We keep getting asked by toy shops for a small talking robot, and I'd like one we can mould ourselves. It's a voice-control robot toy for children from three up: it listens to spoken commands, answers, sings, records and plays back. It reacts to a finger on the top and sides of its helmet, its eyes light up, and it dances about on wheels, forward, back and turning on the spot. The arms are posed by hand, swing through at least 45 degrees and stay where they're put. Keep it inside 155 mm high, 140 wide and 90 deep, and under 320 g. It runs on tables and hard floors, at 0.15 m/s or better, or nobody will call it dancing.

It has to play for an hour on a charge and fill up from an ordinary USB-C lead, with plug bodies up to 12.5 x 6.5 mm. No child may get at the battery without a tool. We test to EN 71-1: 110 N pressing down on it, and a 90 N pull on the head, an arm or a wheel. I also want it to take a 40 N poke at the head, an arm or any button. Children will hold a wheel while it's driving, or force it round, and the drive has to survive that.

This is a cheap toy, 100,000 a year, so count every piece and every minute. We're a toy moulder with our own presses, but they're single-shot, and we have no paint shop. The body still has to be blue and white. The toolroom will accept up to two slides in a mould. Assembly is by hand at benches, with simple tools.

The designer's answer:

**What the brief really asks of the structure**

The toy weighs little, so its own weight hardly loads anything. The child does. I take four cases: 110 N down on the crown, 90 N pulling on head, arm or wheel, 40 N poked at head, arm or button, and a wheel held or forced while the motor drives. Everything else follows from fitting a drive, a cell, a speaker and four boards into a toy about 80 mm deep.

**Moving and turning**

One motor with a one-way trick in reverse would be cheapest, but it turns only one way and only while backing. Turning on the spot needs two wheels driven against each other, so I use two brushed 130 can motors, a common and cheap toy motor.

Placed end to end along the axle, with the gears outside them, they don't fit. Each side needs 3 mm of terminals, 25 of can, 3 to the pinion and 11 of gears, so 84 mm for both before any covers, and there are 83 between the fender walls. I lay them one above the other behind the axle, pointing opposite ways. The case with both covers and their ribs is then 54 mm wide, apart from the axle sleeves. It reaches 21.3 mm below the axle and the floor plate's top is at 5.5, so the axle must stand at least 26.8 high. Wheels of 55 mm put it at 27.5.

On 3.7 V behind its bridge the motor idles at about 7,100 rpm and stalls at 1.75 mN m. Two stages of 9 to 1 would need a 90-tooth wheel, 45 mm across at module 0.5, in a case 43 mm long. Four stages of 3 to 1 give 81 to 1 with wheels under 16 mm, and the three middle gears on each side are one and the same moulding. Unloaded, the wheel turns at 7,100 / 81 = 88 rpm, which is 0.25 m/s. When the cell is down to 3.2 V it is about 0.21, and rolling on the floor takes a little more off.

Torque is ample. At 90% a stage the stalled wheel gives 1.75 x 81 x 0.66 = 93 N mm. A tyre carrying 1.2 N at a friction of 0.7 can use only 1.2 x 0.7 x 27.5 = 23 N mm.

A forced wheel is another matter, because a child's hand would strip the teeth. Each wheel therefore has a slip clutch: an acetal hub on the shaft's flats, with two leaves whose pawls lie in an 18-tooth star in the rim. A leaf of 7.7 N/mm lifted 0.75 mm presses with 5.8 N, and I estimate slip at 0.12 N m. That is above stall, and it puts 120 / 7.5 = 16 N on the last gear's teeth. Friction on the pawls supplies a good part of it, so the clutch must stay free of grease.

A wheel held while driving doesn't slip the clutch; it stalls the motor, which then turns 3.7 x 0.53 = 2 W into heat in a closed case next to the lithium cell. So the main board must measure each motor's current, and the controller must switch both motors off for 5 s once either has drawn over 0.35 A for 0.5 s; neither is in the model yet. A stalled motor draws 0.53 x 3.2 / 3.7 = 0.46 A even on a low cell, and a driving one about 0.12 + (0.53 - 0.12) x 23 / 93 = 0.22 A at most, when its tyre slips; a start should be over well within the half second. With both wheels held for good, the heat would then average 2 x 2 x 0.5 / 5.5 = 0.36 W. A wheel that a hand only slows can stay under the limit and take up to 3.7 x 0.35 = 1.3 W without a break, or 2.6 W for both, so the cell's temperature has to be worked out for that and tested too.

**Standing on two wheels**

A swivelling castor needs room to swing. A fixed roller behind the axle skids sideways in a turn, but it carries little: with the centre of mass an estimated 1.9 mm behind the axle and the roller 28 mm behind, that is 7% of the weight. The roller runs in a well open only downward, so whatever it picks up can't reach the cell.

When the toy brakes it tips forward onto a skid 29 mm ahead and 1.6 mm off the floor. Its front edge, 30 mm ahead, lands at atan(1.6 / 30), about 3 degrees. The balance point is at atan(1.9 / 21.5) = 5 degrees, since the mass lies about 21.5 mm above the axle, so the toy rocks back by itself. To keep the front light I put the speaker at the back of the head, open the wall behind the visor to 45 mm, and make the visor 1.5 mm thick.

**Two colours without paint**

With single-shot presses, each colour is its own piece. The lower body is a blue front and rear skirt; a white chest and a white back sit in them. The panels' edges lie on cones, so they meet the skirt squarely with a 0.1 mm gap and still draw straight from the mould. The shells of body and helmet are ABS, 2.2 mm thick, and meet on the plane through the axle, with a tongue on the front halves. ABS takes thread-forming screws and solvent bonding. The visor, eye lenses and chest light are polycarbonate for its clarity and toughness, with wider pilot holes in the visor because it cracks under hoop stress. Gears, clutches and follower are acetal, which slides well. Moulding suits all of these at 100,000 a year. Only rim, cap and gear frame need slides, two each.

**Holding the head and arms on**

The helmet has a square collar with a flange, trapped between chest and back, so it can't turn and wring its wires. The chest is screwed to two brackets on the front skirt, and two tongues on the back slide into a keeper on the rear skirt. These four points lie almost evenly ahead of and behind the pull, so 90 N on the head puts 20 to 25 N on each.

Under 110 N on the crown each wheel takes about 55 N. The gear cover's sleeve carries it at 22.3 mm from the ribs: 1,230 N mm, or 16 MPa, even if the skirt round it gives no support. ABS yields at about 40.

A 9 mm peg carries each arm in the seam between chest and back. A detent would give fixed poses and wear; an O-ring squeezed 0.2 mm holds any pose in the 51.6 degrees between fender and helmet. A 90 N pull 20 mm out along the arm bends the peg with 1,800 N mm; with the pull itself added that is about 27 MPa. ABS stands that briefly, but the sharp corner between peg and collar raises it, so the pull isn't shown to pass: the corner needs a radius, and its peak stress has to be worked out. Even 27 MPa is too much for a lasting load.

A pulled wheel hangs on one screw in the output shaft. The gear then bears on its cover, whose most loaded screw takes 42 N.

**Hearing, touch and the button**

A switch under a moving crown would have to survive the 110 N. Copper foils behind the wall of the crown and both ears sense a finger with nothing moving. The microphone sits low in the chest, 83 mm below the speaker and facing the other way. It is near the motors, so I expect it to hear commands best between moves.

The chest button presses its switch through a silicone cushion of about 11 N/mm. The switch closes after 0.5 mm. At the stops, after 1.1 mm, the cushion has yielded 0.75 mm and the switch bears 8 N; the stops take the rest of a 40 N poke.

**Power and wires**

A dance draws about 0.4 A, so a 0.5 Ah pouch cell lasts 1.25 hours; if lamps and controller take their full 0.1 A on top, it is just one. It lies on foam behind the gear case, with 0.8 mm to swell. Ten leads pass the neck, and none crosses a moving joint. The main board's head, speaker, cell and port sockets face back, where a hand can reach them.

**Putting it together**

The chest, with its board, is screwed to the front skirt. The drive is built on its own, with base, cell and main board, and goes in from behind; then arms and head are laid in from behind, and the head is plugged in. The rear skirt closes it, the port lead is plugged in, and the back slides home. Wheels come last. To change the cell, undo the back's two screws, unplug the port lead, and undo the skirt's four.

**Check against the brief**

- Size: met, 140 x 127 x 81 mm inside 155 x 140 x 90.
- Mass: about 270 g by estimate, to be weighed.
- Speed: 0.21 m/s by calculation, unloaded on a low cell; to be tested on the floor. Turning on the spot: met by the layout.
- An hour's play: not shown; 1 to 1.25 hours by calculation, before the 3.2 V cut-off and ageing take their share. The margin may be nil, so the draw must come down or the cell grow, and then be tested.
- USB-C plug: met; the recess is 26 x 8 mm, the plug body up to 12.5 x 6.5. Charging: to be tested; a C-to-C lead needs a 5.1 kilohm resistor on each CC pin, not in the model yet.
- Battery behind a tool: met, six screws.
- Arms: swing met, 51.6 degrees against 45; holding a pose is to be tested.
- 110 N press, 90 N pulls and 40 N pokes: to be tested. The arm has the least margin and needs the radius at its peg first; the cap's four 0.45 mm barbs need their own pull test.
- Held wheel: not shown until the current limit is built in; then to be tested, both stopped and slowed to just under the current limit. Forced wheel: to be tested. A greasy clutch could slip near stall.
- Voice, recording, playback, touch and lit eyes: to be tested. If the motors drown commands, the dance needs pauses for listening.
- Blue and white without paint, two slides at most, hand assembly: met.
- Cost: not costed; pieces, moulds and bench minutes must be priced before release.

Some weak spots stay open. A 2 mm step under skid or roller takes weight off the tyres; if you want such steps crossed, which I have yet to ask, the skid must stand about 2.3 mm off the floor, which takes up part of the tipping margin. The tipping margin rests on an estimated centre of mass; if that lies under 21.5 x 1.6 / 30 = 1.1 mm behind the axle, the skid must reach further forward. Without encoders, straight running depends on how well the motors match, so they must be paired or each toy trimmed.

design.py (build123d, millimetres) builds the pieces and their assembly, and ends with product, the parts list, where each made piece names the folder of its shop programs. Part 1 of 3:

FILE: design.py
"""Voice-control toy robot: two driven wheels and a follower, arms posed by hand, a touch helmet with lit eyes, USB charging."""

import math
from functools import cache
from itertools import accumulate

from build123d import *


# ---------------------------------------------------------------- overall
HEIGHT, WIDTH, DEPTH = 140, 127, 81
WALL = 2.2
DRAFT = 1  # shells, degrees
FINE = 0.7  # draft of bosses, ribs and bores
LEAD_IN = 0.3
LIP, LIP_PLAY = 1.4, 0.1  # tongue on the front halves, rebate in the rear ones
BOARD_T = 1.2

# thread-forming screws 2.3, in bosses
SCREW_D, PILOT_D, CLEAR_D, BOSS_D = 2.3, 1.85, 2.5, 5
PC_PILOT_D = 2  # wider in polycarbonate, which cracks under hoop stress
TUBE_D, TUBE_BORE, TUBE_FLOOR = 7.6, 4.9, 2

# ---------------------------------------------------------------- helmet
HELMET_ROWS = [  # x, bottom, top and half depth of the oval section there
    (0, 65, HEIGHT, 36.5), (9, 65.5, 139.2, 35.5), (17.5, 67.5, 136.2, 32.4), (25, 71.5, 130.5, 27.5), (30.5, 75.5, 124, 22), (35, 79, 118, 17),
    (39, 82, 114.8, 13.8), (43, 85.5, 115.5, 12.6), (46, 89, 113.5, 10.8), (48, 93.5, 109, 7), (48.8, 98, 104.5, 3)]
CHIN_Z = 67.6  # the flat that sits on the shoulders
FACE_Z, FACE_Y = 103.5, -19  # middle of the visor, and the wall behind it
VISOR_D, VISOR_R, VISOR_WALL = 57.5, 37.3, 1.5
BALL_Z = 102.5  # centre of the visor's ball, and of the speaker
EYE_X, EYE_Z, EYE_W, EYE_H = 13.5, 110.5, 7, 14
LENS_Y, LENS_SHOULDER = -25, 1.3
MASK_T, MASK_POST, MASK_W, MASK_Z = 1.2, 2.3, 50, (93, 120)
FACE_SCREWS = [(-21, 97), (21, 97)]
HELMET_SCREWS = [(-15, 124), (15, 124), (-18, 84.5), (18, 84.5)]
HELMET_JOINT_Y = -7  # where bosses and tubes meet
MASK_SLEEVES, MASK_PLAY = HELMET_SCREWS[:2], 0.15  # round the upper bosses, and short of the tubes
FACE_OPENING = 45  # behind the visor; it keeps the front light, so that the toy rocks back off its skid
FOIL_L, FOIL_W, FOIL_T, FOIL_CORNER = 18, 10, 0.1, 4
EAR_SEAT, EAR_SEAT_R, EAR_SEAT_TURN = (39.5, -11.7, 99.5), 16, 24  # for a foil, inside the ear's front wall
CROWN_SEAT, CROWN_SEAT_R, CROWN_SEAT_TILT = (0, -6.5, 136.7), 46, 11
NECK_W, NECK_D, NECK_FLANGE, NECK_Z = 18, 16, 3, 62.8  # a square collar, so that it can't turn
SPEAKER_Y, STRAP_Y, STRAP_X, STRAP_T = -28, -20, 24, 1.4  # in the rear half's own frame
GRILLE_SLOTS, GRILLE_PITCH, GRILLE_W, GRILLE_R = 7, 3.2, 1.6, 11.5

# ---------------------------------------------------------------- body
HEM_Z, FLOOR_Z, FLOOR_R, TOP_Z = 6.2, 3, 37, 67.5
BELL = [(41, -10), (DEPTH / 2, HEM_Z), (40, 19), (39, 30), (36.8, 42), (33.3, 54), (31.4, 60), (29.8, 64), (26.5, 67), (19, 68.5)]  # radius, height
AXLE_Z = 27.5
FENDER_R, FENDER_X, FENDER_BLEND = 23, 43.7, 5
SEAM_APEX_Y, SEAM_Y = 25, -40  # a white panel sits in a cone, from an apex at the first depth through its edge at the second
BIB_SEAM = 45, [(0, 13), (14, 12.8), (24, 14.5), (30.5, 21), (34.5, 32), (43, 45), (58, 58), (87, 69)]  # the apex's height, and the edge
BACK_SEAM = 52, [(0, 51.2), (30, 52), (58, 53.8), (87, 56.8)]
PANEL_GAP = 0.1
TONGUE_X, TONGUE_Y, TONGUE_Z, TONGUE_W = 5.3, 27, 53.7, 7  # two on the back, which hold the top of the toy down
KEEPER_W, KEEPER_T, KEEPER_Z = 24, 2, (48.5, 57.5)  # on the rear skirt, with a window for each tongue
NOTCHES, NOTCH_PITCH, NOTCH_W, NOTCH_Z = 15, 3.1, 1.6, (5.9, 7.2)
OPENING_R = 35  # in the floor, for the base
SKIRT_SCREWS = [(-31.5, 14), (31.5, 14), (-33, 40), (33, 40)]
TORSO_SCREWS, ROOF_WEB = [(-17, 60), (17, 60)], 1.3
BODY_JOINT_Y = -8
BIB_SCREWS, BIB_Y = [(-17, 24.5), (17, 24.5)], -26.5  # front of the skirt's two brackets
BUTTON_Z, BUTTON_R, BUTTON_TIP_Z, BUTTON_TIP_R, BUTTON_PROUD = 40.7, 10.6, 49.7, 4, 1.2
BUTTON_Y, BUTTON_PLAY, BUTTON_FLANGE = -30.2, 0.25, 1.2
STEM_PLAY, BUTTON_TRAVEL = 0.1, 1.1  # free way before the switch, and the whole way to the stops
CUSHION_D, CUSHION_L, CUSHION_GRIP = 4, 5, 2  # silicone, 11 N/mm: the switch closes after 0.5 and bears 8 N at the stops
DOT_Z, DOT_D = 61, 5.5
DOT_Y, DOT_EARS = -27.6, (9, 2.6)
MIC_Z, MIC_SLOT = 19.5, (5, 1.5)
MIC_Y, BOOT_D, BOOT_L, BOOT_FLOOR = -37.4, 8, 3.8, 0.9
CHEST_BOARD_Y, CHEST_BOARD_SCREWS = -26, [(-16, 35), (16, 35)]
PORT_Z, PORT_Y, PORT_W, PORT_FACE_Y = 41, (23.3, 31.8), 30, 33  # the port board, and the flat round its openings
USB_X, SWITCH_X, CHARGE_LAMP_X, CHARGE_LAMP_D = -5.3, 5.2, 11.9, 1.6
SHELF_Y, SHELF_Z, SHELF_R = -21, 8.4, 30  # inside the front skirt
BASE_Z, BASE_RIM_Z, BASE_RIM_R, BASE_RIM_H = 3.3, 5.85, 36, 1.5
SKID_Y, SKID_Z, SKID_D, SKID_FLANK = -29, 1.6, 4, 62  # it meets the floor well before the balance point, so that the toy rocks back
BAY_RIBS, BAY_PITCH, BAY_PLAY = 7, 5, 0.8  # behind the cell, with room for it to swell

# ---------------------------------------------------------------- arms
SHOULDER_X, SHOULDER_Z, SHOULDER_TILT, ARM_DROOP = 37.5, 62, 10, 18
ARM_EDGE = [(-6.5, 0), (-4.5, 4.6), (0, 6.7), (8, 8.1), (17, 8.8), (24, 6.6), (27, 0)]  # along the arm, half height
ARM_OUTER, ARM_INNER, ARM_TOE = 1.1, 0.48, 14  # thickness of each half over its half height; the hand turns in by that angle
ARM_WALL, INSERT_T = 1.6, 1.1
ARM_PEGS, ARM_PEG_D, ARM_PEG_REACH = (14, 21), 2.4, 2
PEG_D, SHOULDER_BORE, COLLAR_D, COLLAR_CORE = 9, 9.2, 11, 7
CORE_END, GUSSET_AT, SHOULDER_SEAT, RING_AT, SHOULDER_PAD, PEG_END = -4.6, -5.9, -7.2, -10.4, -12.2, -12.3  # along the shoulder's axis
GUSSET_REACH = 6.4  # toward the hand; the collar's flare begins where it leaves its seat in the body
KEEL_D, KEEL_L, KEEL_Z, KEEL_SLOPE = 11, 13, -5.6, 6  # in the armpit, from the collar into the arm; it clears the body by 0.3
RING_CORD, RING_SQUEEZE, GROOVE_W = 1, 0.2, 1.3  # the friction ring lies on the peg, in a groove of the bore
FLANGE_D, FLANGE_T, FLANGE_SINK, SPIGOT_D = 10.8, 2.6, 0.7, 5
ARM_RANGE = (-2.4, 49.2)  # from the fender to the helmet's jaw

# ---------------------------------------------------------------- wheels, measured along the axle
WHEEL_D, TYRE_X = 2 * AXLE_Z, (44.4, 53.8)
TREAD_RIBS, TREAD_GROOVE, TREAD_DEPTH = 90, 0.8, 0.5
RIM_R, RIM_WALL, RIM_LIP, RIM_LIP_W = 24.5, 1.8, 1, 1.2
KEYS, KEY_W, KEY_H, TYRE_GRIP = 4, 1.4, 0.7, 0.3  # ribs on the rim that drive the tyre
CAP_R, CAP_WALL, DIMPLE_R, DIMPLE_DEPTH = 25.4, 1.8, 8, 0.6
HOOKS, HOOK_T, HOOK_W, BARB = 4, 1.2, 7, 0.45  # on the cap
HOOK_BACK, HOOK_LEDGE = RIM_R - RIM_WALL - 0.03, TYRE_X[0] + RIM_WALL - 0.05
HUB_D, STAR_TEETH, STAR_R, STAR_FLANK = 9.4, 18, (6.7, 7.55), 40  # the rim turns on the clutch's hub, and has a star of V teeth
LEAF_L, LEAF_T, LEAF_H, LEAF_Y, LEAF_BAR, PAWL_DEPTH = 30, 1.2, 3, 8, 2, 0.75  # 7.7 N/mm each: the clutch slips at 0.12 N m
SHAFT_D, SHAFT_FLATS, SHAFT_END = 6.4, 5.2, 52.4
FOLLOWER_Y, FOLLOWER_D, FOLLOWER_W = 28, 10, 9.4
WELL_X, WELL_GAP, WELL_WALL, CHEEK_W, CHEEK_Z = (5, 8), 0.7, 1.4, 6.4, 2.7  # the closed well that it runs in

# ---------------------------------------------------------------- gear case: x back, y up, z along the axle
MODULE, PRESSURE, STAGES = 0.5, 20, 4
PINION_TEETH, WHEEL_TEETH = 10, 30
PINION_SHIFT, WHEEL_SHIFT, BACKLASH = 0.3, -0.1, 0.08  # the backlash comes off the wheels
CENTRES = MODULE * ((PINION_TEETH + WHEEL_TEETH) / 2 + PINION_SHIFT + WHEEL_SHIFT)  # contact ratio 1.4, and 1.2 with the play of both bores
WHEEL_W, PINION_W, OUTPUT_W, MOTOR_PINION_W, END_PLAY = 2, 3.2, 3, 4, 0.15
PINION_Z, PINION_BORE, GEAR_STEP = 10.3, 1.94, 2.5
FIRST_Z, SECOND_Z, THIRD_Z, OUTPUT_Z = (PINION_Z + 0.5 + k * GEAR_STEP for k in range(STAGES))  # the flat face of each gear
PIN_D, PIN_BORE, PIN_SEAT, PIN_BOSS = 2, 2.1, 1.98, 3.8
PIN_L, PIN_FOOT, PIN_GRIP, PIN_ROOM = 16, 8.9, 3, 0.5
KNURL_D, KNURL_RIBS = 2.18, 12  # straight knurl on the pins and the motors' shafts
MOTOR_AT, MOTOR_Z, FIRST_ANGLE = (11, 8.4), 7.3, 163
CASE_EDGE = [(-20.3, 21.3), (6.5, 21.3), (10.5, 17.8), (22.9, 17.8)]
CASE_CORNERS = (3, 4, 4, 6)
CASE_Z, CASE_WALL, LEAD_SLIT = 21.8, 1.6, 1.2
CASE_SCREWS = [(-17.4, 18.4), (-17.4, -18.4), (20.2, 0)]
SLEEVE_D, SLEEVE_END = 9.8, 43.9
COVER_T, COVER_RIB_W, COVER_RIB_H = 2.2, 1.6, 2.8
FOOT_Y, FOOT_X, FOOT_Z, FOOT_T = -24, 10, 11.5, 2  # the lug that is screwed to the base, in the robot's frame
MAIN_BOARD_Z, MAIN_SCREWS = 51, [(-18, 10.3), (18, 10.3)]
MAIN_BOARD_W, MAIN_BOARD_L = 44, 40
PAD_L, PAD_W, PAD_T, PAD_CORNER, CELL_Z = 30, 16, 1, 2, 25.1

# ---------------------------------------------------------------- bought units
MOTOR_D, MOTOR_FLATS, MOTOR_L, MOTOR_CAP, MOTOR_TABS = 20.1, 15.1, 25, 5, 3  # can motor 130
MOTOR_SHAFT, MOTOR_SHAFT_L, MOTOR_BOSS, MOTOR_BOSS_H = 2, 9, 6.1, 1.6
MOTOR_TAB_X, MOTOR_TAB_Y = 4, 5.5  # both terminals stand by one flat, which is turned away from the axle
SPEAKER_D, SPEAKER_H, SPEAKER_RIM, SPEAKER_GASKET, SPEAKER_TRAY, SPEAKER_FLOOR, SPEAKER_CUP = 36, 5.5, 2.4, 0.7, 3, 29, 16
CELL_T, CELL_W, CELL_L, CELL_BOARD = 6, 25, 37, 4  # pouch cell 602535
MIC_D, MIC_H, MIC_PITCH = 6, 2.7, 2.2
TACT_W, TACT_H, TACT_BODY, TACT_BUTTON, TACT_TRAVEL = 6, 5, 3.5, 3.5, 0.25
SLIDE_L, SLIDE_W, SLIDE_H, SLIDE_LEVER, SLIDE_TRAVEL = 8.6, 4.4, 4.5, (2, 1.5, 4), 2
SLIDE_PINS, SLIDE_LEGS, SLIDE_HOLES = (-2, 0, 2), (-4.1, 4.1), (0.9, 1.5)
USB_W, USB_H, USB_L = 8.94, 3.2, 6.8  # USB Type-C receptacle
SMALL, LARGE, PLUG_PROUD = (1.25, 3.2, 4.2), (2, 4.8, 6.2), 1  # wire-to-board plugs: pitch, thickness and depth of the socket
PLUGS = {"Cell": (3, *LARGE), "Two-way": (2, *SMALL), "Four-way": (4, *SMALL), "Five-way": (5, *SMALL), "Eight-way": (8, *SMALL)}
SCREW_HEAD_D, SCREW_HEAD_H = 4.4, 1.9

# ---------------------------------------------------------------- boards
UP, DOWN, FRONT, REAR = (0, 0, 1), (0, 0, -1), (0, -1, 0), (0, 1, 0)
SOCKETS = {  # on the main board: kind, place of the pins, and the way that the mouth looks
    "cell": ("Cell", (-9.7, 15.3), REAR), "head": ("Eight-way", (1.2, 15.5), REAR), "port": ("Four-way", (16.9, 15.5), REAR), "chest": ("Five-way", (-8.5, 1.5), UP),
    "left motor": ("Two-way", (-17.5, -14), (-1, 0, 0)), "right motor": ("Two-way", (17.5, -14), (1, 0, 0)), "speaker": ("Two-way", (10.3, 15.5), REAR)}
BOARD_HOLE, WIRE_PITCH = 2.6, 2  # for the screws, and between the holes of soldered leads
EYE_BOARD_Z, EYE_WIRES_Z = (93, 116), 97
FOIL_WIRES = [(22.5, 103), (-22.5, 103), (0, 114)]  # on the eye board: left ear, right ear and crown
CHEST_BOARD_W, CHEST_BOARD_Z, CHEST_TONGUE_W, CHEST_WIRES_Z, MIC_WIRES_Z = 40, (30, 46.5, 63), 12, 56, 32.5
USB_Y, SWITCH_Y, PORT_WIRES_X, PORT_WIRES_Y = 29.6, 29.4, 8.6, 25
POWER_WIRE, SIGNAL_WIRE = 0.8, 0.6  # over the insulation: AWG 28 and AWG 32

LOW, HIGH = (Align.CENTER, Align.CENTER, Align.MIN), (Align.CENTER, Align.CENTER, Align.MAX)
SIDES = (-1, 1)


# ================================================================ shared shapes
def tan(degrees):
    return math.tan(math.radians(degrees))


def rod(start, end, d, taper=0.0):
    """A round bar, d across at its start, that widens toward its end by the taper."""
    way = Vector(end) - Vector(start)
    plane = Plane(start, z_dir=way)
    if not taper:
        return Solid.make_cylinder(d / 2, way.length, plane)
    return Solid.make_cone(d / 2, d / 2 + way.length * tan(taper), way.length, plane)


def pilot(start, end, d=PILOT_D):
    """The cored hole of a thread-forming screw."""
    return rod(start, end, d, -FINE)


def mouth(at, way, d):
    """The lead-in of a bore that opens there, that way."""
    return rod(Vector(at) - Vector(way) * (LEAD_IN + 0.1), at, d - 0.2, 45)


def block(xs, ys, zs):
    """A box between the given bounds."""
    return Solid.make_box(*(abs(b - a) for a, b in (xs, ys, zs)), Plane((min(xs), min(ys), min(zs))))


def across(y):
    """The sketch plane at that depth: x to the right, z up, extruding toward the front."""
    return Plane.XZ.offset(-y)


def trim(point, outward):
    """A plane that cuts a flat on a front half, with its draft."""
    return Plane(point, z_dir=Vector(outward) + Vector(0, -tan(DRAFT), 0))


def slab(y0, y1):
    return block((-80, 80), (y0, y1), (-20, 160))


def inset_points(curve, inset, count):
    """Points that lie inset to the left of a curve in the XY plane."""
    return [curve.position_at(k / count) + curve.tangent_at(k / count).rotate(Axis.Z, 90) * inset for k in range(count + 1)]


def wall_y(room, x, z):
    """Where the front wall of a room lies, straight ahead of a place."""
    return min(point.Y for point, _ in room.find_intersection_points(Axis((x, 0, z), (0, -1, 0))))


def half_shell(skin, room, tongue):
    """The front half of a hollow skin, with a tongue or with the rebate for it."""
    with BuildPart() as shell:
        add(skin(0))
        add(slab(0, 80), mode=Mode.SUBTRACT)
        if tongue:
            add(skin((WALL + LIP_PLAY) / 2) & slab(-1, LIP))
        else:
            add(skin((WALL - LIP_PLAY) / 2) & slab(-LIP - 2 * LIP_PLAY, 1), mode=Mode.SUBTRACT)
        add(room, mode=Mode.SUBTRACT)
    return shell.part


def with_bosses(shell, skin, room, places, tip_y):
    """The shell with screw bosses that grow from its wall back to tip_y, cored down to the wall."""
    with BuildPart() as part:
        add(shell)
        for x, z in places:
            add(rod((x, tip_y, z), (x, -45, z), BOSS_D, FINE) & skin((WALL + LIP_PLAY) / 2))
            add(pilot((x, tip_y, z), (x, wall_y(room, x, z) + 0.2, z)), mode=Mode.SUBTRACT)
    return part.part


def with_tubes(shell, skin, places, tip_y):
    """The shell with counterbored tubes, through which the screws reach the other half's bosses."""
    with BuildPart() as part:
        add(shell)
        for x, z in places:
            add(rod((x, tip_y, z), (x, -45, z), TUBE_D, FINE) & skin((WALL + LIP_PLAY) / 2))
            add(rod((x, tip_y - TUBE_FLOOR, z), (x, -45, z), TUBE_BORE, FINE), mode=Mode.SUBTRACT)
            add(rod((x, tip_y, z), (x, tip_y - TUBE_FLOOR - 1, z), CLEAR_D), mode=Mode.SUBTRACT)
    return part.part


# ================================================================ helmet
@cache
def helmet_guides():
    """Two smooth curves through the rows, from ear to ear: (x, bottom, top) and (x, half depth)."""
    rows = [(-x, *rest) for x, *rest in HELMET_ROWS[:0:-1]] + HELMET_ROWS
    run = [0, *accumulate(math.dist(a, b) for a, b in zip(rows, rows[1:]))]
    stations = [s / run[-1] for s in run]
    return [Edge.make_spline(points, parameters=stations).geom_adaptor() for points in ([r[:3] for r in rows], [(r[0], r[3], 0) for r in rows])]


def helmet_point(station, turn):
    (x, bottom, top), (_, depth, _) = (Vector(guide.Value(station)) for guide in helmet_guides())
    return Vector(x, depth * math.cos(turn), (top + bottom + (top - bottom) * math.sin(turn)) / 2)


@cache
def helmet_loft(inset):
    """The helmet as a loft through ovals, or a second one that lies inset inside the first."""
    rings = []
    for station in (k / 48 for k in range(49)):
        ring = []
        for turn in (math.tau * k / 24 for k in range(24)):
            here = helmet_point(station, turn)
            along, round_ = helmet_point(station + 1e-5, turn) - here, helmet_point(station, turn + 1e-5) - here
            ring.append(here + along.normalized().cross(round_.normalized()).normalized() * inset)
        rings.append(ring)
    for ring in (rings[0], rings[-1]):
        ring[:] = [Vector(math.copysign(HELMET_ROWS[-1][0] - inset, p.X), p.Y, p.Z) for p in ring]
    return Solid.make_loft([Wire([Edge.make_spline(ring, periodic=True, parameters=list(range(25)))]) for ring in rings])


@cache
def helmet_skin(inset):
    with BuildPart() as skin:
        add(helmet_loft(inset))
        split(bisect_by=trim((0, 0, CHIN_Z + inset), (0, 0, -1)), keep=Keep.BOTTOM)
    return skin.part


def ear_seat(side):
    """The middle of an ear's foil: z into the helmet, x along the foil's length."""
    (x, y, z), turn = EAR_SEAT, math.radians(EAR_SEAT_TURN)
    return Plane((side * x, y, z), x_dir=UP, z_dir=(-side * math.sin(turn), math.cos(turn), 0))


def crown_seat():
    return Plane(CROWN_SEAT, x_dir=(1, 0, 0), z_dir=(0, tan(CROWN_SEAT_TILT), -1))


def seat_barrel(seat, radius):
    """The cylinder on whose inside a foil lies."""
    return Solid.make_cylinder(radius, 60, Plane(seat.from_local_coords((0, -30, radius)), x_dir=seat.z_dir, z_dir=seat.y_dir))


def with_foil_seats(shell):
    """Behind the front of each ear and under the crown, the wall is curved one way only, so that a foil lies on it without a crease."""
    clip = helmet_skin((WALL + LIP_PLAY) / 2)
    with BuildPart() as part:
        add(shell)
        for side in SIDES:
            with BuildPart(mode=Mode.PRIVATE) as patch:
                with BuildSketch(across(-3)):
                    with Locations((side * EAR_SEAT[0], EAR_SEAT[2])):
                        RectangleRounded(FOIL_W + 1, FOIL_L + 0.6, FOIL_CORNER + 0.5)
                extrude(amount=16)
            add(patch.part & clip)
            add(patch.part & seat_barrel(ear_seat(side), EAR_SEAT_R), mode=Mode.SUBTRACT)
        pad = block((-FOIL_L / 2 - 0.5, FOIL_L / 2 + 0.5), (-16, -0.5), (CROWN_SEAT[2] - 5, HEIGHT))
        add((pad - seat_barrel(crown_seat(), CROWN_SEAT_R)) & clip)
    return part.part


def with_neck(shell):
    """A helmet half with its half of the neck: a collar, a flange that lies under the shoulders, and the way for the wires."""
    with BuildPart() as part:
        add(shell)
        with BuildSketch(across(0)):
            with Locations((0, NECK_Z + 1)):
                Rectangle(NECK_W, CHIN_Z - NECK_Z - 0.4, align=(Align.CENTER, Align.MIN))
        extrude(amount=NECK_D / 2, taper=DRAFT)
        with BuildSketch(across(0)):
            with Locations((0, NECK_Z)):
                Rectangle(NECK_W + 2 * NECK_FLANGE, TOP_Z - WALL - 0.1 - NECK_Z, align=(Align.CENTER, Align.MIN))
        extrude(amount=NECK_D / 2 + NECK_FLANGE, taper=DRAFT)
        with BuildSketch(across(WALL)):
            with Locations((0, CHIN_Z)):
                Rectangle(NECK_W - 2 * WALL, 12)
        extrude(amount=NECK_D / 2, taper=DRAFT, mode=Mode.SUBTRACT)
    return part.part


def eye_slot(side, grow, y, depth, taper=0.0):
    """An eye's outline, grown all round, from y toward the front."""
    with BuildPart() as slot:
        with BuildSketch(across(y)):
            with Locations((side * EYE_X, EYE_Z)):
                SlotOverall(EYE_H + 2 * grow, EYE_W + 2 * grow, rotation=90)
        extrude(amount=depth, taper=taper)
    return slot.part


def visor_ball(inset):
    return Solid.make_sphere(VISOR_R - inset, Plane((0, 0, BALL_Z), x_dir=(0, 1, 0)))


@cache
def make_helmet_front():
    with BuildPart() as helmet:
        well = rod((0, FACE_Y + WALL, FACE_Z), (0, -45, FACE_Z), VISOR_D + 0.3 + 2 * WALL, DRAFT)
        add(half_shell(helmet_skin, helmet_skin(WALL) - well, tongue=True))
        add(rod((0, FACE_Y, FACE_Z), (0, -45, FACE_Z), VISOR_D + 0.3, DRAFT), mode=Mode.SUBTRACT)  # the visor's recess
        with BuildSketch(across(FACE_Y + WALL + 1)):
            with Locations((0, FACE_Z)):
                Circle(FACE_OPENING / 2)
            with Locations(*FACE_SCREWS):
                Circle(BOSS_D / 2 + 1, mode=Mode.SUBTRACT)
        extrude(amount=WALL + 2, mode=Mode.SUBTRACT)
        for x, z in FACE_SCREWS:
            add(rod((x, FACE_Y - 1, z), (x, FACE_Y + WALL + 1, z), CLEAR_D), mode=Mode.SUBTRACT)
        for x, z in HELMET_SCREWS:
            add(rod((x, HELMET_JOINT_Y, z), (x, FACE_Y + 1, z), BOSS_D, FINE))
            add(pilot((x, HELMET_JOINT_Y, z), (x, FACE_Y + WALL, z)), mode=Mode.SUBTRACT)
    return with_neck(with_foil_seats(helmet.part))


@cache
def make_helmet_rear():
    """Drawn facing the front like its mate, and turned round in the robot. Its back is."""
    with BuildPart() as helmet:
        add(half_shell(helmet_skin, helmet_skin(WALL), tongue=False))
        with BuildPart(mode=Mode.PRIVATE) as seat:  # the speaker's seat and its centring ring
            add(rod((0, SPEAKER_Y + 2.5, BALL_Z), (0, -45, BALL_Z), SPEAKER_D + 3.2, DRAFT))
            add(rod((0, SPEAKER_Y, BALL_Z), (0, 0, BALL_Z), SPEAKER_D + 0.4, DRAFT), mode=Mode.SUBTRACT)
            add(rod((0, -46, BALL_Z), (0, 0, BALL_Z), SPEAKER_D - 2 * SPEAKER_RIM, DRAFT), mode=Mode.SUBTRACT)
        add(seat.part & helmet_skin((WALL + LIP_PLAY) / 2))
        with BuildSketch(across(SPEAKER_Y)):
            for k in range(GRILLE_SLOTS):
                x = (k - GRILLE_SLOTS // 2) * GRILLE_PITCH
                with Locations((x, BALL_Z)):
                    SlotOverall(2 * math.sqrt(GRILLE_R**2 - x**2), GRILLE_W, rotation=90)
        extrude(amount=10, mode=Mode.SUBTRACT)
    shell = with_bosses(helmet.part, helmet_skin, helmet_skin(WALL), [(side * STRAP_X, BALL_Z) for side in SIDES], STRAP_Y)
    return with_neck(with_tubes(shell, helmet_skin, HELMET_SCREWS, -HELMET_JOINT_Y))


@cache
def make_visor():
    with BuildPart() as visor:
        add(rod((0, FACE_Y, FACE_Z), (0, -45, FACE_Z), VISOR_D, -DRAFT) & visor_ball(0))
        add(rod((0, FACE_Y + 1, FACE_Z), (0, -45, FACE_Z), VISOR_D - 3, -DRAFT) & visor_ball(VISOR_WALL), mode=Mode.SUBTRACT)
        for x, z in FACE_SCREWS:
            add(rod((x, FACE_Y, z), (x, -45, z), BOSS_D, FINE) & visor_ball(VISOR_WALL / 2))
            add(pilot((x, FACE_Y, z), (x, wall_y(visor_ball(VISOR_WALL), x, z) + 0.4, z), PC_PILOT_D), mode=Mode.SUBTRACT)
        for side in SIDES:
            add(eye_slot(side, 0.15, LENS_Y, 14, FINE), mode=Mode.SUBTRACT)
    return visor.part


def eye_lens(side):
    """A milky cup: its nose fills the visor's window, its shoulder lies behind the visor."""
    with BuildPart() as lens:
        add(eye_slot(side, LENS_SHOULDER, LENS_Y, 14, DRAFT) & visor_ball(VISOR_WALL + 0.05))
        add(eye_slot(side, 0, LENS_Y - 0.5, 14, FINE) & visor_ball(0))
        add(eye_slot(side, -1.1, LENS_Y + 1, 14, FINE) & visor_ball(1.5), mode=Mode.SUBTRACT)
    return lens.part


def make_left_eye_lens():
    return eye_lens(1)


def make_right_eye_lens():
    with BuildPart() as lens:
        add(mirror(eye_lens(1), about=Plane.YZ, mode=Mode.PRIVATE))
    return lens.part


def make_eye_mask():
    """A plate with two light wells that hold the lenses, two spacers for the eye board, and two sleeves that lead a push on an eye into the rear half's tubes."""
    front = FACE_Y + WALL
    with BuildPart() as mask:
        with BuildSketch(across(front + MASK_T)) as plate:
            with Locations((0, sum(MASK_Z) / 2)):
                RectangleRounded(MASK_W, MASK_Z[1] - MASK_Z[0], 4)
            with Locations(*MASK_SLEEVES):
                SlotCenterPoint((0, -TUBE_D / 2), (0, 0), TUBE_D + 0.6)
        extrude(amount=MASK_T)
        for x, z in MASK_SLEEVES:
            add(rod((x, HELMET_JOINT_Y - MASK_PLAY, z), (x, front + MASK_T, z), TUBE_D, FINE))
            add([rod((x, HELMET_JOINT_Y, z), (x, front, z), BOSS_D + 2 * MASK_PLAY, FINE), mouth((x, front, z), FRONT, BOSS_D + 4 * MASK_PLAY)], mode=Mode.SUBTRACT)
        for side in SIDES:
            add(eye_slot(side, 1.6, front, front - LENS_Y, DRAFT))
            add(eye_slot(side, 0, front + MASK_T, 12, DRAFT), mode=Mode.SUBTRACT)
        for x, z in FACE_SCREWS:
            add(rod((x, front + MASK_T + MASK_POST, z), (x, front + MASK_T, z), BOSS_D, DRAFT))
            add(rod((x, front, z), (x, front + MASK_T + MASK_POST, z), CLEAR_D), mode=Mode.SUBTRACT)
    return mask.part


def make_speaker_strap():
    """A bar over the magnet, with two feet that keep the glued basket on its seat in a fall."""
    foot = STRAP_Y - (SPEAKER_Y + SPEAKER_TRAY + 0.5)
    with BuildPart() as strap:
        with BuildSketch():
            SlotCenterToCenter(2 * STRAP_X, 7)
            with GridLocations(2 * STRAP_X, 0, 2, 1):
                Circle(CLEAR_D / 2, mode=Mode.SUBTRACT)
        extrude(amount=-STRAP_T)
        with BuildSketch():
            with GridLocations(SPEAKER_FLOOR - 2, 0, 2, 1):
                Rectangle(1.4, 6)
        extrude(amount=foot, taper=DRAFT)
    return strap.part


def curved_foil(radius):
    """Self-adhesive copper as it lies on its seat."""
    with BuildPart() as foil:
        with BuildSketch():
            RectangleRounded(2 * radius * math.sin(FOIL_L / 2 / radius), FOIL_W, FOIL_CORNER)
        extrude(amount=radius / 2, both=True)
        add(seat_barrel(Plane.XY, radius), mode=Mode.INTERSECT)
        add(seat_barrel(Plane.XY.offset(FOIL_T), radius - FOIL_T), mode=Mode.SUBTRACT)
    return foil.part


def make_touch_foil():
    return curved_foil(EAR_SEAT_R)


def make_crown_foil():
    return curved_foil(CROWN_SEAT_R)


# ================================================================ body shells
@cache
def bell(inset):
    with BuildPart() as body:
        with BuildSketch(Plane.YZ):
            with BuildLine():
                side = Spline(*inset_points(Edge.make_spline([(r, z, 0) for r, z in BELL]), inset, 40))
                Polyline(side @ 1, (0, (side @ 1).Y), (0, (side @ 0).Y), side @ 0)
            make_face()
        revolve(axis=Axis.Z)
    return body.part


def hem_cone(inset):
    """The cone that turns the skirt in, from its hem to its floor."""
    slope = (DEPTH / 2 - FLOOR_R) / (HEM_Z - FLOOR_Z)
    bottom = FLOOR_R - slope * FLOOR_Z - inset * math.hypot(1, slope)
    return Solid.make_cone(bottom, bottom + slope * 80, 80, Plane((0, 0, 0), x_dir=(0, 1, 0)))


@cache
def body_skin(inset):
    """The bell with a fender blended in toward each wheel; its flats have the draft of a front half."""
    with BuildPart() as skin:
        add(bell(inset))
        with Locations(Location((0, 0, AXLE_Z), (0, 90, 0))):
            Cylinder(FENDER_R - inset, 110, rotation=(0, 0, 90))
        fillet([e for e in skin.edges().filter_by(GeomType.BSPLINE) if abs(e.center().X) > 20], FENDER_BLEND + inset)
        add(slab(1 - BODY_JOINT_Y, 80), mode=Mode.SUBTRACT)
        for side in SIDES:
            split(bisect_by=trim((side * (FENDER_X - inset), 0, 0), (side, 0, 0)), keep=Keep.BOTTOM)
        split(bisect_by=trim((0, 0, TOP_Z - inset), (0, 0, 1)), keep=Keep.BOTTOM)
        split(bisect_by=trim((0, 0, FLOOR_Z + inset), (0, 0, -1)), keep=Keep.BOTTOM)
        add(hem_cone(inset), mode=Mode.INTERSECT)
    return skin.part


def shoulder(side):
    """A shoulder's frame: z along its axis and outward, x toward the front."""
    tilt = math.radians(SHOULDER_TILT)
    return Plane((side * SHOULDER_X, 0, SHOULDER_Z), x_dir=(0, -1, 0), z_dir=(side * math.cos(tilt), 0, math.sin(tilt)))


@cache
def body_room():
    with BuildPart() as room:
        add(body_skin(WALL))
        for side in SIDES:  # a pad round each shoulder's bore
            with BuildSketch(shoulder(side).offset(SHOULDER_PAD) * Rot(0, DRAFT, 0)):
                with BuildLine():
                    Polyline((-5, side * 6.3), (20, side * 6.8), (20, -side * 12), (-5, -side * 12), close=True)
                make_face()
            extrude(amount=10, mode=Mode.SUBTRACT)
    return room.part


@cache
def body_openings():
    """One half of the openings for neck, shoulders, axle and base."""
    with BuildPart() as openings:
        with BuildSketch(across(WALL)):
            with Locations((0, TOP_Z)):
                Rectangle(NECK_W + 0.3, 8)
        extrude(amount=NECK_D / 2 + WALL + 0.1, taper=DRAFT)
        for side in SIDES:
            for d, start, end in (  # the bore, the seat of the arm's collar, and the friction ring's groove
                    (SHOULDER_BORE, SHOULDER_PAD - 1, 0), (COLLAR_D + 0.4, SHOULDER_SEAT, 0),
                    (PEG_D + 2 * (RING_CORD - RING_SQUEEZE), RING_AT - GROOVE_W / 2, RING_AT + GROOVE_W / 2)):
                with BuildSketch(shoulder(side).offset(start)):
                    SlotCenterPoint((-3, 0), (0, 0), d)
                extrude(amount=end - start)
        with BuildSketch(Plane.YZ):
            SlotCenterPoint((3, AXLE_Z), (0, AXLE_Z), SLEEVE_D + 0.2)
        extrude(amount=FENDER_X + 1, both=True)
        with BuildSketch():
            SlotCenterPoint((0, 3), (0, 0), 2 * OPENING_R)
        extrude(amount=FLOOR_Z + WALL + 1)
    return openings.solids()


@cache
def body_shell(tongue):
    """One half of the whole body, from which the skirt and the white panel are cut."""
    with BuildPart() as shell:
        add(half_shell(body_skin, body_room(), tongue))
        add(body_openings(), mode=Mode.SUBTRACT)
    return shell.part


def seam_cone(seam, grow):
    """The cone in which a white panel sits, so that its edge meets the skirt's squarely."""
    height, edge = seam
    points = [(-x, z) for x, z in edge[:0:-1]] + edge
    curve = Edge.make_spline([(x, z, 0) for x, z in points])
    rim = [Vector(p.X, SEAM_Y, p.Y) for p in inset_points(curve, -grow, 40)]
    apex, wires = Vector(0, SEAM_APEX_Y, height), []
    for size in (0.3, 1.15):
        low = [apex + (p - apex) * size for p in rim]
        high = [apex + (Vector(p.X, SEAM_Y, 200) - apex) * size for p in (rim[-1], rim[0])]
        wires.append(Wire([Edge.make_spline(low), Edge.make_line(low[-1], high[0]), Edge.make_line(*high), Edge.make_line(high[1], low[0])]))
    return Solid.make_loft(wires, ruled=True)


def drop(grow, y, depth, taper=0.0):
    """The button's drop-shaped outline, grown all round, from y toward the front."""
    lean = math.degrees(math.asin((BUTTON_R - BUTTON_TIP_R) / (BUTTON_TIP_Z - BUTTON_Z)))
    out = Vector(1, 0).rotate(Axis.Z, lean)
    low, high = Vector(0, BUTTON_Z) + out * (BUTTON_R + grow), Vector(0, BUTTON_TIP_Z) + out * (BUTTON_TIP_R + grow)
    with BuildPart() as shape:
        with BuildSketch(across(y)):
            with BuildLine():
                ThreePointArc((-low.X, low.Y), (0, BUTTON_Z - BUTTON_R - grow), low)
                Line(low, high)
                ThreePointArc(high, (0, BUTTON_TIP_Z + BUTTON_TIP_R + grow), (-high.X, high.Y))
                Line((-high.X, high.Y), (-low.X, low.Y))
            make_face()
        extrude(amount=depth, taper=taper)
    return shape.part


def roof_webs(y):
    """From that depth to the wall, they stand on the upper screws' bosses and carry the roof on which the helmet sits."""
    with BuildPart() as webs:
        with BuildSketch(across(y)):
            with Locations(*[(x, z + BOSS_D / 2 - 0.6) for x, z in TORSO_SCREWS]):
                Rectangle(ROOF_WEB, 6, align=(Align.CENTER, Align.MIN))
        extrude(amount=25, taper=-FINE)
        add(body_skin((WALL + LIP_PLAY) / 2 + 0.3), mode=Mode.INTERSECT)
    return webs.solids()


@cache
def make_chest():
    clip = body_skin((WALL + LIP_PLAY) / 2)
    with BuildPart() as chest:
        add(body_shell(True) & seam_cone(BIB_SEAM, -PANEL_GAP))
        add(roof_webs(BODY_JOINT_Y - 0.5))
        with BuildPart(mode=Mode.PRIVATE) as ribs:  # under the roof, on each side of the neck's flange
            with BuildSketch(across(-0.3)):
                with Locations((0, NECK_Z)), GridLocations(NECK_W + 2 * NECK_FLANGE + ROOF_WEB + 0.8, 0, 2, 1):
                    Rectangle(ROOF_WEB, 6, align=(Align.CENTER, Align.MIN))
            extrude(amount=28, taper=-FINE)
        add(ribs.part & body_skin(WALL - 0.5))
        add(drop(BUTTON_PLAY + 1.3, BUTTON_Y, 12, -DRAFT) & clip)  # the collar that guides the button
        add(drop(BUTTON_PLAY, BUTTON_Y, 14, DRAFT), mode=Mode.SUBTRACT)
        with BuildPart(mode=Mode.PRIVATE) as pad:  # for the indicator's ears
            with BuildSketch(across(DOT_Y)):
                with Locations((0, DOT_Z)):
                    SlotOverall(*DOT_EARS)
            extrude(amount=6, taper=-DRAFT)
        add(pad.part & clip)
        add(rod((0, DOT_Y + 2, DOT_Z), (0, -45, DOT_Z), DOT_D + 0.15, -FINE), mode=Mode.SUBTRACT)
        add(rod((0, MIC_Y + BOOT_L, MIC_Z), (0, -45, MIC_Z), BOOT_D + 2, FINE) & clip)  # the microphone's socket
        add(rod((0, MIC_Y, MIC_Z), (0, MIC_Y + BOOT_L + 1, MIC_Z), BOOT_D - 0.3, FINE), mode=Mode.SUBTRACT)
        with BuildSketch(across(MIC_Y + 1)):
            with Locations((0, MIC_Z)):
                SlotOverall(*MIC_SLOT)
        extrude(amount=6, mode=Mode.SUBTRACT)
    shell = with_bosses(chest.part, body_skin, body_room(), TORSO_SCREWS, BODY_JOINT_Y)
    shell = with_bosses(shell, body_skin, body_room(), CHEST_BOARD_SCREWS, CHEST_BOARD_Y)
    return with_bosses(shell, body_skin, body_room(), BIB_SCREWS, BIB_Y)


@cache
def make_back():
    """Drawn facing the front, and turned round in the robot."""
    with BuildPart() as back:
        add(body_shell(False) & seam_cone(BACK_SEAM, -PANEL_GAP))
        add(roof_webs(-LIP - 0.5))
        with BuildPart(mode=Mode.PRIVATE) as tongues:  # they slide through the rear skirt's keeper as the back goes on
            with BuildSketch(across(-TONGUE_Y)):
                with Locations((0, TONGUE_Z)), GridLocations(2 * TONGUE_X, 0, 2, 1):
                    Rectangle(TONGUE_W, WALL)
            extrude(amount=8, taper=-FINE)
            chamfer(tongues.edges().group_by(Axis.Y)[-1], 0.5)
        add(tongues.part & body_skin((WALL + LIP_PLAY) / 2))
    return with_tubes(back.part, body_skin, TORSO_SCREWS, -BODY_JOINT_Y)


def bracket(x, z, front):
    """The lug on the skirt to which the chest is screwed, from its back face to the given front."""
    side = math.copysign(1, x)
    with BuildPart() as lug:
        with BuildSketch(across(BIB_Y + WALL)):
            with Locations((x + side * 6.5, z)):
                SlotOverall(20, 7)
        extrude(amount=BIB_Y + WALL - front, taper=-FINE)
        with BuildSketch(across(BIB_Y + WALL)):  # it meets the wall as two ribs
            with Locations((x + side * 13.8, z)):
                Rectangle(12, 3.8)
        extrude(amount=BIB_Y + WALL - front, taper=FINE, mode=Mode.SUBTRACT)
    return lug.part


def notches():
    """Grooves up the turned-in hem, which break through at their top."""
    with BuildPart() as cutters:
        with BuildSketch(across(-28)):
            with Locations((0, NOTCH_Z[1] - 4)), GridLocations(NOTCH_PITCH, 0, NOTCHES, 1):
                SlotOverall(8, NOTCH_W, rotation=90)
        extrude(amount=15)
        add(hem_cone(WALL * 0.45) & block((-50, 50), (-50, 0), (-1, NOTCH_Z[0])), mode=Mode.SUBTRACT)
    return cutters.part


@cache
def make_front_skirt():
    clip = body_skin((WALL + LIP_PLAY) / 2)
    with BuildPart() as skirt:
        add(body_shell(True))
        for x, z in BIB_SCREWS:
            add(bracket(x, z, -36) & clip)
        add(seam_cone(BIB_SEAM, 0) - [block((x - 12, x + 12), (BIB_Y, BIB_Y + WALL + 1), (z - 5, z + 5)) & body_skin(WALL + 0.3) for x, z in BIB_SCREWS], mode=Mode.SUBTRACT)
        for x, z in BIB_SCREWS:
            add(rod((x, BIB_Y - 1, z), (x, BIB_Y + WALL + 1, z), CLEAR_D), mode=Mode.SUBTRACT)
        add(notches(), mode=Mode.SUBTRACT)
        with BuildPart(mode=Mode.PRIVATE) as shelf:  # stiffens the band under the bib, and holds the base's rim down when the skid strikes
            with BuildSketch(across(SHELF_Y)):
                with Locations((0, SHELF_Z)):
                    Rectangle(DEPTH, 1)
            extrude(amount=DEPTH / 2 + SHELF_Y + 1, taper=-FINE)
            Cylinder(SHELF_R, 4 * SHELF_Z, rotation=(0, 0, 90), mode=Mode.SUBTRACT)
        add(shelf.part & clip)
    return with_bosses(skirt.part, body_skin, body_room(), SKIRT_SCREWS, BODY_JOINT_Y)


def port_panel(grow, y, depth, taper):
    with BuildPart() as panel:
        with BuildSketch(across(y)):
            with Locations((0, PORT_Z + BOARD_T + USB_H / 2)):
                RectangleRounded(26 + 2 * grow, 8 + 2 * grow, 2 + grow)
        extrude(amount=depth, taper=taper)
    return panel.part


def keeper(inset):
    """A band that laps the rear skirt's wall and rises inside the back, with a window for each tongue; its outside lies inset under the skin."""
    with BuildPart() as band:
        add(block((-KEEPER_W / 2, KEEPER_W / 2), (-DEPTH, 0), KEEPER_Z) & bell(inset))
        add(bell(WALL + LIP_PLAY + KEEPER_T), mode=Mode.SUBTRACT)
        with BuildSketch(across(-TONGUE_Y + 2)):
            with Locations((0, TONGUE_Z - 0.05)), GridLocations(2 * TONGUE_X, 0, 2, 1):
                Rectangle(TONGUE_W + 0.4, WALL + 0.3)
        extrude(amount=10, mode=Mode.SUBTRACT)
    return band.part


@cache
def make_rear_skirt():
    """Drawn facing the front, and turned round in the robot."""
    clip, top = body_skin((WALL + LIP_PLAY) / 2), PORT_Z + BOARD_T
    with BuildPart() as skirt:
        add([body_shell(False), keeper(WALL / 2)])
        add(seam_cone(BACK_SEAM, 0), mode=Mode.SUBTRACT)
        add(keeper(WALL + LIP_PLAY))
        with BuildPart(mode=Mode.PRIVATE) as ribs:  # the back of the cell's bay
            with BuildSketch(across(-CASE_EDGE[-1][0] - PAD_T - CELL_T - BAY_PLAY)):
                with Locations((0, CELL_Z)), GridLocations(BAY_PITCH, 0, BAY_RIBS, 1):
                    RectangleRounded(ROOF_WEB, CELL_W - 3, 0.5)
            extrude(amount=10, taper=-FINE)
        add(ribs.part & clip)
        add(port_panel(1.4, -PORT_Y[1] - 0.1, 8, -DRAFT) & clip)
        add(port_panel(0, -PORT_FACE_Y, 8, -DRAFT), mode=Mode.SUBTRACT)  # room for the body of a USB-C plug
        with BuildSketch(across(-PORT_Y[1] + 1)):
            with Locations((-USB_X, top + USB_H / 2)):
                SlotOverall(USB_W + 0.5, USB_H + 0.5)
            with Locations((-SWITCH_X, top + SLIDE_W / 2)):
                RectangleRounded(SLIDE_LEVER[0] + SLIDE_TRAVEL + 1, SLIDE_LEVER[1] + 1, 0.5)
            with Locations((-CHARGE_LAMP_X, top + CHARGE_LAMP_D / 2)):
                Circle(CHARGE_LAMP_D / 2)
        extrude(amount=5, mode=Mode.SUBTRACT)
        with BuildPart(mode=Mode.PRIVATE) as rails:  # the port board slides in between them
            with BuildSketch(across(-PORT_Y[0] - 1)):
                with Locations((0, PORT_Z + BOARD_T / 2)), GridLocations(PORT_W + 0.4, 0, 2, 1):
                    Rectangle(3, BOARD_T + 2.8)
            extrude(amount=12, taper=-FINE)
            with BuildSketch(across(-PORT_Y[0])):
                with Locations((0, PORT_Z + BOARD_T / 2)):
                    Rectangle(PORT_W + 0.3, BOARD_T + 0.3)
            extrude(amount=14, taper=FINE, mode=Mode.SUBTRACT)
        add(rails.part & clip)
    return with_tubes(skirt.part, body_skin, SKIRT_SCREWS, -BODY_JOINT_Y)


def make_base():
    """The floor: its rim lies on the skirts' ledge, and it carries the gear case and the front skid."""
    r, top, rim = OPENING_R - 0.2, BASE_Z + WALL, BASE_RIM_Z + BASE_RIM_H
    with BuildPart() as base:
        with BuildSketch(Plane.XZ):
            with BuildLine():
                Polyline((0, BASE_Z), (r - 0.1, BASE_Z), (r, BASE_RIM_Z), (BASE_RIM_R, BASE_RIM_Z), (BASE_RIM_R - 0.05, rim), (r - 1.7, rim), (r - 1.8, top), (0, top), close=True)
            make_face()
        revolve(axis=Axis.Z)
        add(rod((0, SKID_Y, SKID_Z), (0, SKID_Y, BASE_Z + 0.1), SKID_D, SKID_FLANK))  # its shallow flank rides up an edge
        fillet(base.edges().group_by(Axis.Z)[0], 3)
        add(rod((0, SKID_Y, SKID_Z + WALL), (0, SKID_Y, top), SKID_D / 2, 55), mode=Mode.SUBTRACT)  # cored to the wall
        for side in SIDES:
            add(rod((side * FOOT_X, FOOT_Y, FOOT_Z), (side * FOOT_X, FOOT_Y, top - 0.5), BOSS_D, FINE))
            add(pilot((side * FOOT_X, FOOT_Y, FOOT_Z), (side * FOOT_X, FOOT_Y, top - 0.7)), mode=Mode.SUBTRACT)
        with BuildSketch(Plane.XY.offset(top)):  # rests under the motors
            with Locations((0, 14)), GridLocations(24, 0, 2, 1):
                Rectangle(1.4, 5)
        extrude(amount=AXLE_Z - CASE_EDGE[-1][1] + 0.05 - top, taper=DRAFT)
        add(block((-WELL_X[1] - 1, WELL_X[1] + 1), (FOLLOWER_Y + CHEEK_W / 2, r - 1.3), (top - 1, rim)))  # closes the follower's well at the rim
        with BuildSketch(Plane.XY.offset(BASE_Z)):  # slots for the follower and for its well's cheeks; their ends keep the pin in
            with Locations((0, FOLLOWER_Y)):
                RectangleRounded(2 * WELL_X[0] + 0.3, FOLLOWER_D + 2 * WELL_GAP - 0.2, 1.2)
                RectangleRounded(2 * WELL_X[1] + 0.4, CHEEK_W + 0.3, 0.3)
        extrude(amount=10, taper=-DRAFT, mode=Mode.SUBTRACT)
    return base.part


@cache
def make_chest_button():
    with BuildPart() as button:
        add(drop(0, BUTTON_Y, 14, DRAFT) & bell(-BUTTON_PROUD))
        fillet(button.faces().sort_by(Axis.Y)[0].edges(), 0.8)
        add(drop(1.3, BUTTON_Y + BUTTON_FLANGE, BUTTON_FLANGE))
        add(drop(-1.4, BUTTON_Y + BUTTON_FLANGE + 1, 14, DRAFT) & bell(1.6 - BUTTON_PROUD), mode=Mode.SUBTRACT)
        floor = CHEST_BOARD_Y - TACT_H - STEM_PLAY - CUSHION_L
        add(rod((0, floor + CUSHION_GRIP, BUTTON_Z), (0, -45, BUTTON_Z), CUSHION_D + 2, DRAFT) & bell(0.8 - BUTTON_PROUD))  # the cushion's socket
        add([rod((0, floor, BUTTON_Z), (0, floor + CUSHION_GRIP, BUTTON_Z), CUSHION_D - 0.2, DRAFT), mouth((0, floor + CUSHION_GRIP, BUTTON_Z), REAR, CUSHION_D - 0.2)], mode=Mode.SUBTRACT)
        for side in SIDES:  # stops, which land on the board after the switch has closed
            add(rod((side * BUTTON_R, CHEST_BOARD_Y - BUTTON_TRAVEL, BUTTON_Z), (side * BUTTON_R, BUTTON_Y + 0.5, BUTTON_Z), 2, DRAFT))
    return button.part


def make_button_cushion():
    """It presses the switch, and takes up the rest of the button's way."""
    with BuildPart() as cushion:
        Cylinder(CUSHION_D / 2, CUSHION_L, align=LOW)
        fillet(cushion.edges().filter_by(GeomType.CIRCLE), 0.5)
    return cushion.part


def make_indicator_lens():
    with BuildPart() as lens:
        add(rod((0, DOT_Y, DOT_Z), (0, -45, DOT_Z), DOT_D, -FINE) & bell(-0.2))
        with BuildSketch(across(DOT_Y + 1)):  # two ears keep it from coming out
            with Locations((0, DOT_Z)):
                SlotOverall(*DOT_EARS)
                Circle(DOT_D / 2)
        extrude(amount=1)
        add(rod((0, DOT_Y + 1, DOT_Z), (0, DOT_Y - 1.5, DOT_Z), 3, -DRAFT), mode=Mode.SUBTRACT)
    return lens.part


def make_microphone_boot():
    with BuildPart() as boot:
        Cylinder(BOOT_D / 2, BOOT_L, align=LOW)
        chamfer(boot.edges().group_by(Axis.Z)[0], 0.3)
        with Locations((0, 0, BOOT_FLOOR)):
            Cylinder(MIC_D / 2 - 0.1, BOOT_L, align=LOW, mode=Mode.SUBTRACT)
        Cylinder(1.3, BOOT_L, align=LOW, mode=Mode.SUBTRACT)
    return boot.part


# ================================================================ arms: x toward the hand, z along the shoulder's axis
def arm_edge(inset):
    """Half of the arm's outline, from the back of the shoulder to the tip of the hand."""
    curve = Edge.make_spline([(x, r, 0) for x, r in ARM_EDGE] + [(x, -r, 0) for x, r in ARM_EDGE[-2:0:-1]], periodic=True)
    points = inset_points(curve, -inset, 48)[1:24]
    return [Vector(ARM_EDGE[0][0] + inset, 0), *points, Vector(ARM_EDGE[-1][0] - inset, 0)]


def toed_in(shape, thickness=1.0):
    """The shape squeezed or swelled along z, and sheared so that the hand turns toward the body."""
    return shape.transform_geometry(Matrix([[1, 0, 0, 0], [0, 1, 0, 0], [-tan(ARM_TOE), 0, thickness, 0], [0, 0, 0, 1]]))


def arm_seam(z):
    return Plane((0, 0, z), x_dir=(1, 0, -tan(ARM_TOE)), z_dir=(tan(ARM_TOE), 0, 1))

@cache
def arm_egg(side, inset):
    """The arm's outer (1) or inner (-1) form, as a whole egg."""
    tall = max(r for _, r in ARM_EDGE)
    thickness = ((ARM_OUTER if side > 0 else ARM_INNER) * tall - inset) / (tall - inset)
    with BuildPart() as egg:
        with BuildSketch(Plane((0, 0, 0), x_dir=(1, 0, 0), z_dir=(0, side, 0))):
            with BuildLine():
                edge = Spline(*arm_edge(inset))
                Line(edge @ 1, edge @ 0)
            make_face()
        revolve(axis=Axis.X)
    return toed_in(egg.part.solid(), thickness)


def arm_half(side):
    with BuildPart() as half:
        add(arm_egg(side, 0))
        split(bisect_by=arm_seam(side * INSERT_T / 2), keep=Keep.TOP if side > 0 else Keep.BOTTOM)
        add(arm_egg(side, ARM_WALL), mode=Mode.SUBTRACT)
    return half.part


@cache
def make_arm_outer():
    with BuildPart() as arm:
        add(arm_half(1))
        for x in ARM_PEGS:
            add(rod((x, 0, -x * tan(ARM_TOE) - ARM_PEG_REACH), (x, 0, 15), ARM_PEG_D - 0.05, FINE) & (arm_egg(1, ARM_WALL / 2)))
    return arm.part


def make_arm_insert():
    edge = [(p.X, p.Y) for p in arm_edge(0.1)]
    with BuildPart() as plate:
        with BuildSketch():
            with BuildLine():
                Spline(*edge, *[(x, -y) for x, y in edge[-2:0:-1]], periodic=True)
            make_face()
        extrude(amount=INSERT_T / 2, both=True)
    with BuildPart() as insert:
        add(toed_in(plate.part.solid()))
        for x in ARM_PEGS:
            add(rod((x, 0, -10), (x, 0, 5), ARM_PEG_D + 0.2), mode=Mode.SUBTRACT)
    return insert.part


@cache
def make_arm_inner():
    with BuildPart() as arm:
        add(arm_half(-1))
        with BuildPart(mode=Mode.PRIVATE) as spine:  # a wedge and a rib from the shoulder's collar, bonded to the insert like it
            with BuildSketch():
                wedge = [(2, COLLAR_D / 2 + 0.2), (GUSSET_REACH, COLLAR_D / 2 + 0.2), (ARM_PEGS[0], 1.8)]
                Polygon(*[(x, -y) for x, y in wedge], *wedge[::-1], align=None)
                Rectangle(ARM_PEGS[-1], ARM_WALL, align=(Align.MIN, Align.CENTER))
            extrude(amount=-10, taper=-FINE)
            add(arm_egg(-1, ARM_WALL / 2), mode=Mode.INTERSECT)
            split(bisect_by=arm_seam(-INSERT_T / 2), keep=Keep.BOTTOM)
        add(spine.part)
        for x in ARM_PEGS:
            add(split(rod((x, 0, 0), (x, 0, -12), ARM_PEG_D + 2.2, FINE) & arm_egg(-1, ARM_WALL / 2), arm_seam(-INSERT_T / 2), Keep.BOTTOM, mode=Mode.PRIVATE))
            add(rod((x, 0, 0), (x, 0, -x * tan(ARM_TOE) - ARM_PEG_REACH - 0.3), ARM_PEG_D + 0.2), mode=Mode.SUBTRACT)
        with BuildPart(mode=Mode.PRIVATE) as collar:  # it bears on the body when the arm is pushed in, and its root flares toward the hand
            with BuildSketch(Plane.XY.offset(GUSSET_AT)):
                Circle(COLLAR_D / 2 - 0.1)
            with BuildSketch(Plane.XY):
                with Locations((GUSSET_REACH, 0)):
                    Circle(COLLAR_D / 2)
            loft()
            add(rod((0, 0, SHOULDER_SEAT + 0.1), (0, 0, 2), COLLAR_D, FINE))
            split(bisect_by=arm_seam(-INSERT_T / 2), keep=Keep.BOTTOM)
        add(collar.part)
        keel = Rot(0, KEEL_SLOPE, 0) * rod((2, 0, KEEL_Z + KEEL_D / 2), (KEEL_L, 0, KEEL_Z + KEEL_D / 2), KEEL_D)
        add(split(keel - arm_egg(-1, ARM_WALL / 2), arm_seam(-2 * INSERT_T), Keep.BOTTOM, mode=Mode.PRIVATE))
        add(rod((0, 0, PEG_END), (0, 0, SHOULDER_SEAT + 0.1), PEG_D - 0.05, FINE))
        chamfer(arm.edges().group_by(Axis.Z)[0], LEAD_IN)
        add([rod((0, 0, CORE_END), (0, 0, 3), COLLAR_CORE, FINE), rod((0, 0, PEG_END), (0, 0, PEG_END + FLANGE_SINK + 0.1), SPIGOT_D + 0.1)], mode=Mode.SUBTRACT)
        add(pilot((0, 0, PEG_END), (0, 0, 0)), mode=Mode.SUBTRACT)
    return arm.part


def make_shoulder_flange():
    """Keeps the arm in; its spigot centres it on the peg."""
    with BuildPart() as flange:
        Cylinder(FLANGE_D / 2, FLANGE_T, align=HIGH)
        Cylinder(SPIGOT_D / 2, FLANGE_SINK, align=LOW)
        chamfer(flange.edges().group_by(Axis.Z)[-1], LEAD_IN)
        add(rod((0, 0, -FLANGE_T), (0, 0, FLANGE_SINK - FLANGE_T), TUBE_BORE), mode=Mode.SUBTRACT)
        Hole(CLEAR_D / 2)
    return flange.part


# ================================================================ wheels: z along the axle, from the robot's middle
def hook_sectors(profile, width):
    """Pieces of a ring with that profile, one for each hook, which widen toward the cap."""
    with BuildPart() as sectors:
        with BuildSketch(Plane.XZ):
            Polygon(*profile, align=None)
        revolve(axis=Axis.Z)
        with BuildSketch(Plane.XY.offset(TYRE_X[0] - 1)):
            with PolarLocations(RIM_R - RIM_WALL, HOOKS, 180 / HOOKS):
                Rectangle(8, width)
        extrude(amount=15, taper=-DRAFT, mode=Mode.INTERSECT)
    return sectors.solids()


def hook_windows(play):
    """In the rim's web, under its wall: the cap's barbs catch there, and a blade frees them from the inner side."""
    bore, low, high = RIM_R - RIM_WALL, TYRE_X[0] - 1, TYRE_X[0] + RIM_WALL
    near, far = bore - HOOK_T - BARB - 0.4 - play, bore + BARB + 0.15 + play
    return hook_sectors([(near, low), (far, low), (far, high + play), (near, high + play)], HOOK_W + 0.5 + 2 * play)


def tyre_keys(play):
    inner, outer = TYRE_X
    with BuildPart() as keys:
        with BuildSketch(Plane.XY.offset(inner + RIM_LIP_W / 2)):
            with PolarLocations(RIM_R, KEYS):
                Rectangle(2 * (KEY_H + play), KEY_W + 2 * play)
        extrude(amount=outer - inner - RIM_LIP_W)
    return keys.part


def make_wheel_rim():
    """A lip on each side keeps the tyre on."""
    inner, outer = TYRE_X
    web, bore, lip, (root, tip), top = inner + RIM_WALL, RIM_R - RIM_WALL, RIM_R + RIM_LIP, STAR_R, SHAFT_END - 0.05
    land = (math.pi * (root + tip) / STAR_TEETH - 2 * (tip - root) / tan(STAR_FLANK) + 0.12) / 2
    with BuildPart() as rim:
        with BuildSketch(Plane.XZ):
            with BuildLine():
                Polyline((0, inner), (lip, inner), (lip, inner + RIM_LIP_W - 0.1), (RIM_R, inner + RIM_LIP_W), (RIM_R, outer - RIM_LIP_W), (lip, outer - RIM_LIP_W + 0.1), (lip, outer),
                         (bore + 0.1 + LEAD_IN, outer), (bore + 0.1, outer - LEAD_IN), (bore, web), (0, web), close=True)
            make_face()
        revolve(axis=Axis.Z)
        add(tyre_keys(0))
        add(hook_windows(0), mode=Mode.SUBTRACT)
        with BuildSketch(Plane.XY.offset(top - LEAF_H)):  # the star, in which the clutch's pawls lie
            tooth = [Vector(root, land / 2), Vector(tip, -land / 2).rotate(Axis.Z, 180 / STAR_TEETH)]
            tooth += [Vector(p.X, -p.Y).rotate(Axis.Z, 360 / STAR_TEETH) for p in tooth[::-1]]
            Polygon(*[p.rotate(Axis.Z, 90 + 360 * k / STAR_TEETH) for k in range(STAR_TEETH) for p in tooth], align=None)
        extrude(amount=LEAF_H, taper=FINE)
        add(rod((0, 0, top - LEAF_H), (0, 0, web), 2 * tip + 0.2, FINE))
        with BuildSketch(Plane.XY.offset(web)):  # spokes, under the clutch's leaves
            with PolarLocations((root + RIM_R - 2) / 2, HOOKS):
                Rectangle(RIM_R - root, 1.4)
        extrude(amount=SHAFT_END - LEAF_H - 0.4 - web, taper=DRAFT)
        add([rod((0, 0, inner), (0, 0, top), HUB_D + 0.15, FINE), mouth((0, 0, top), UP, HUB_D + 0.3)], mode=Mode.SUBTRACT)
    return rim.part
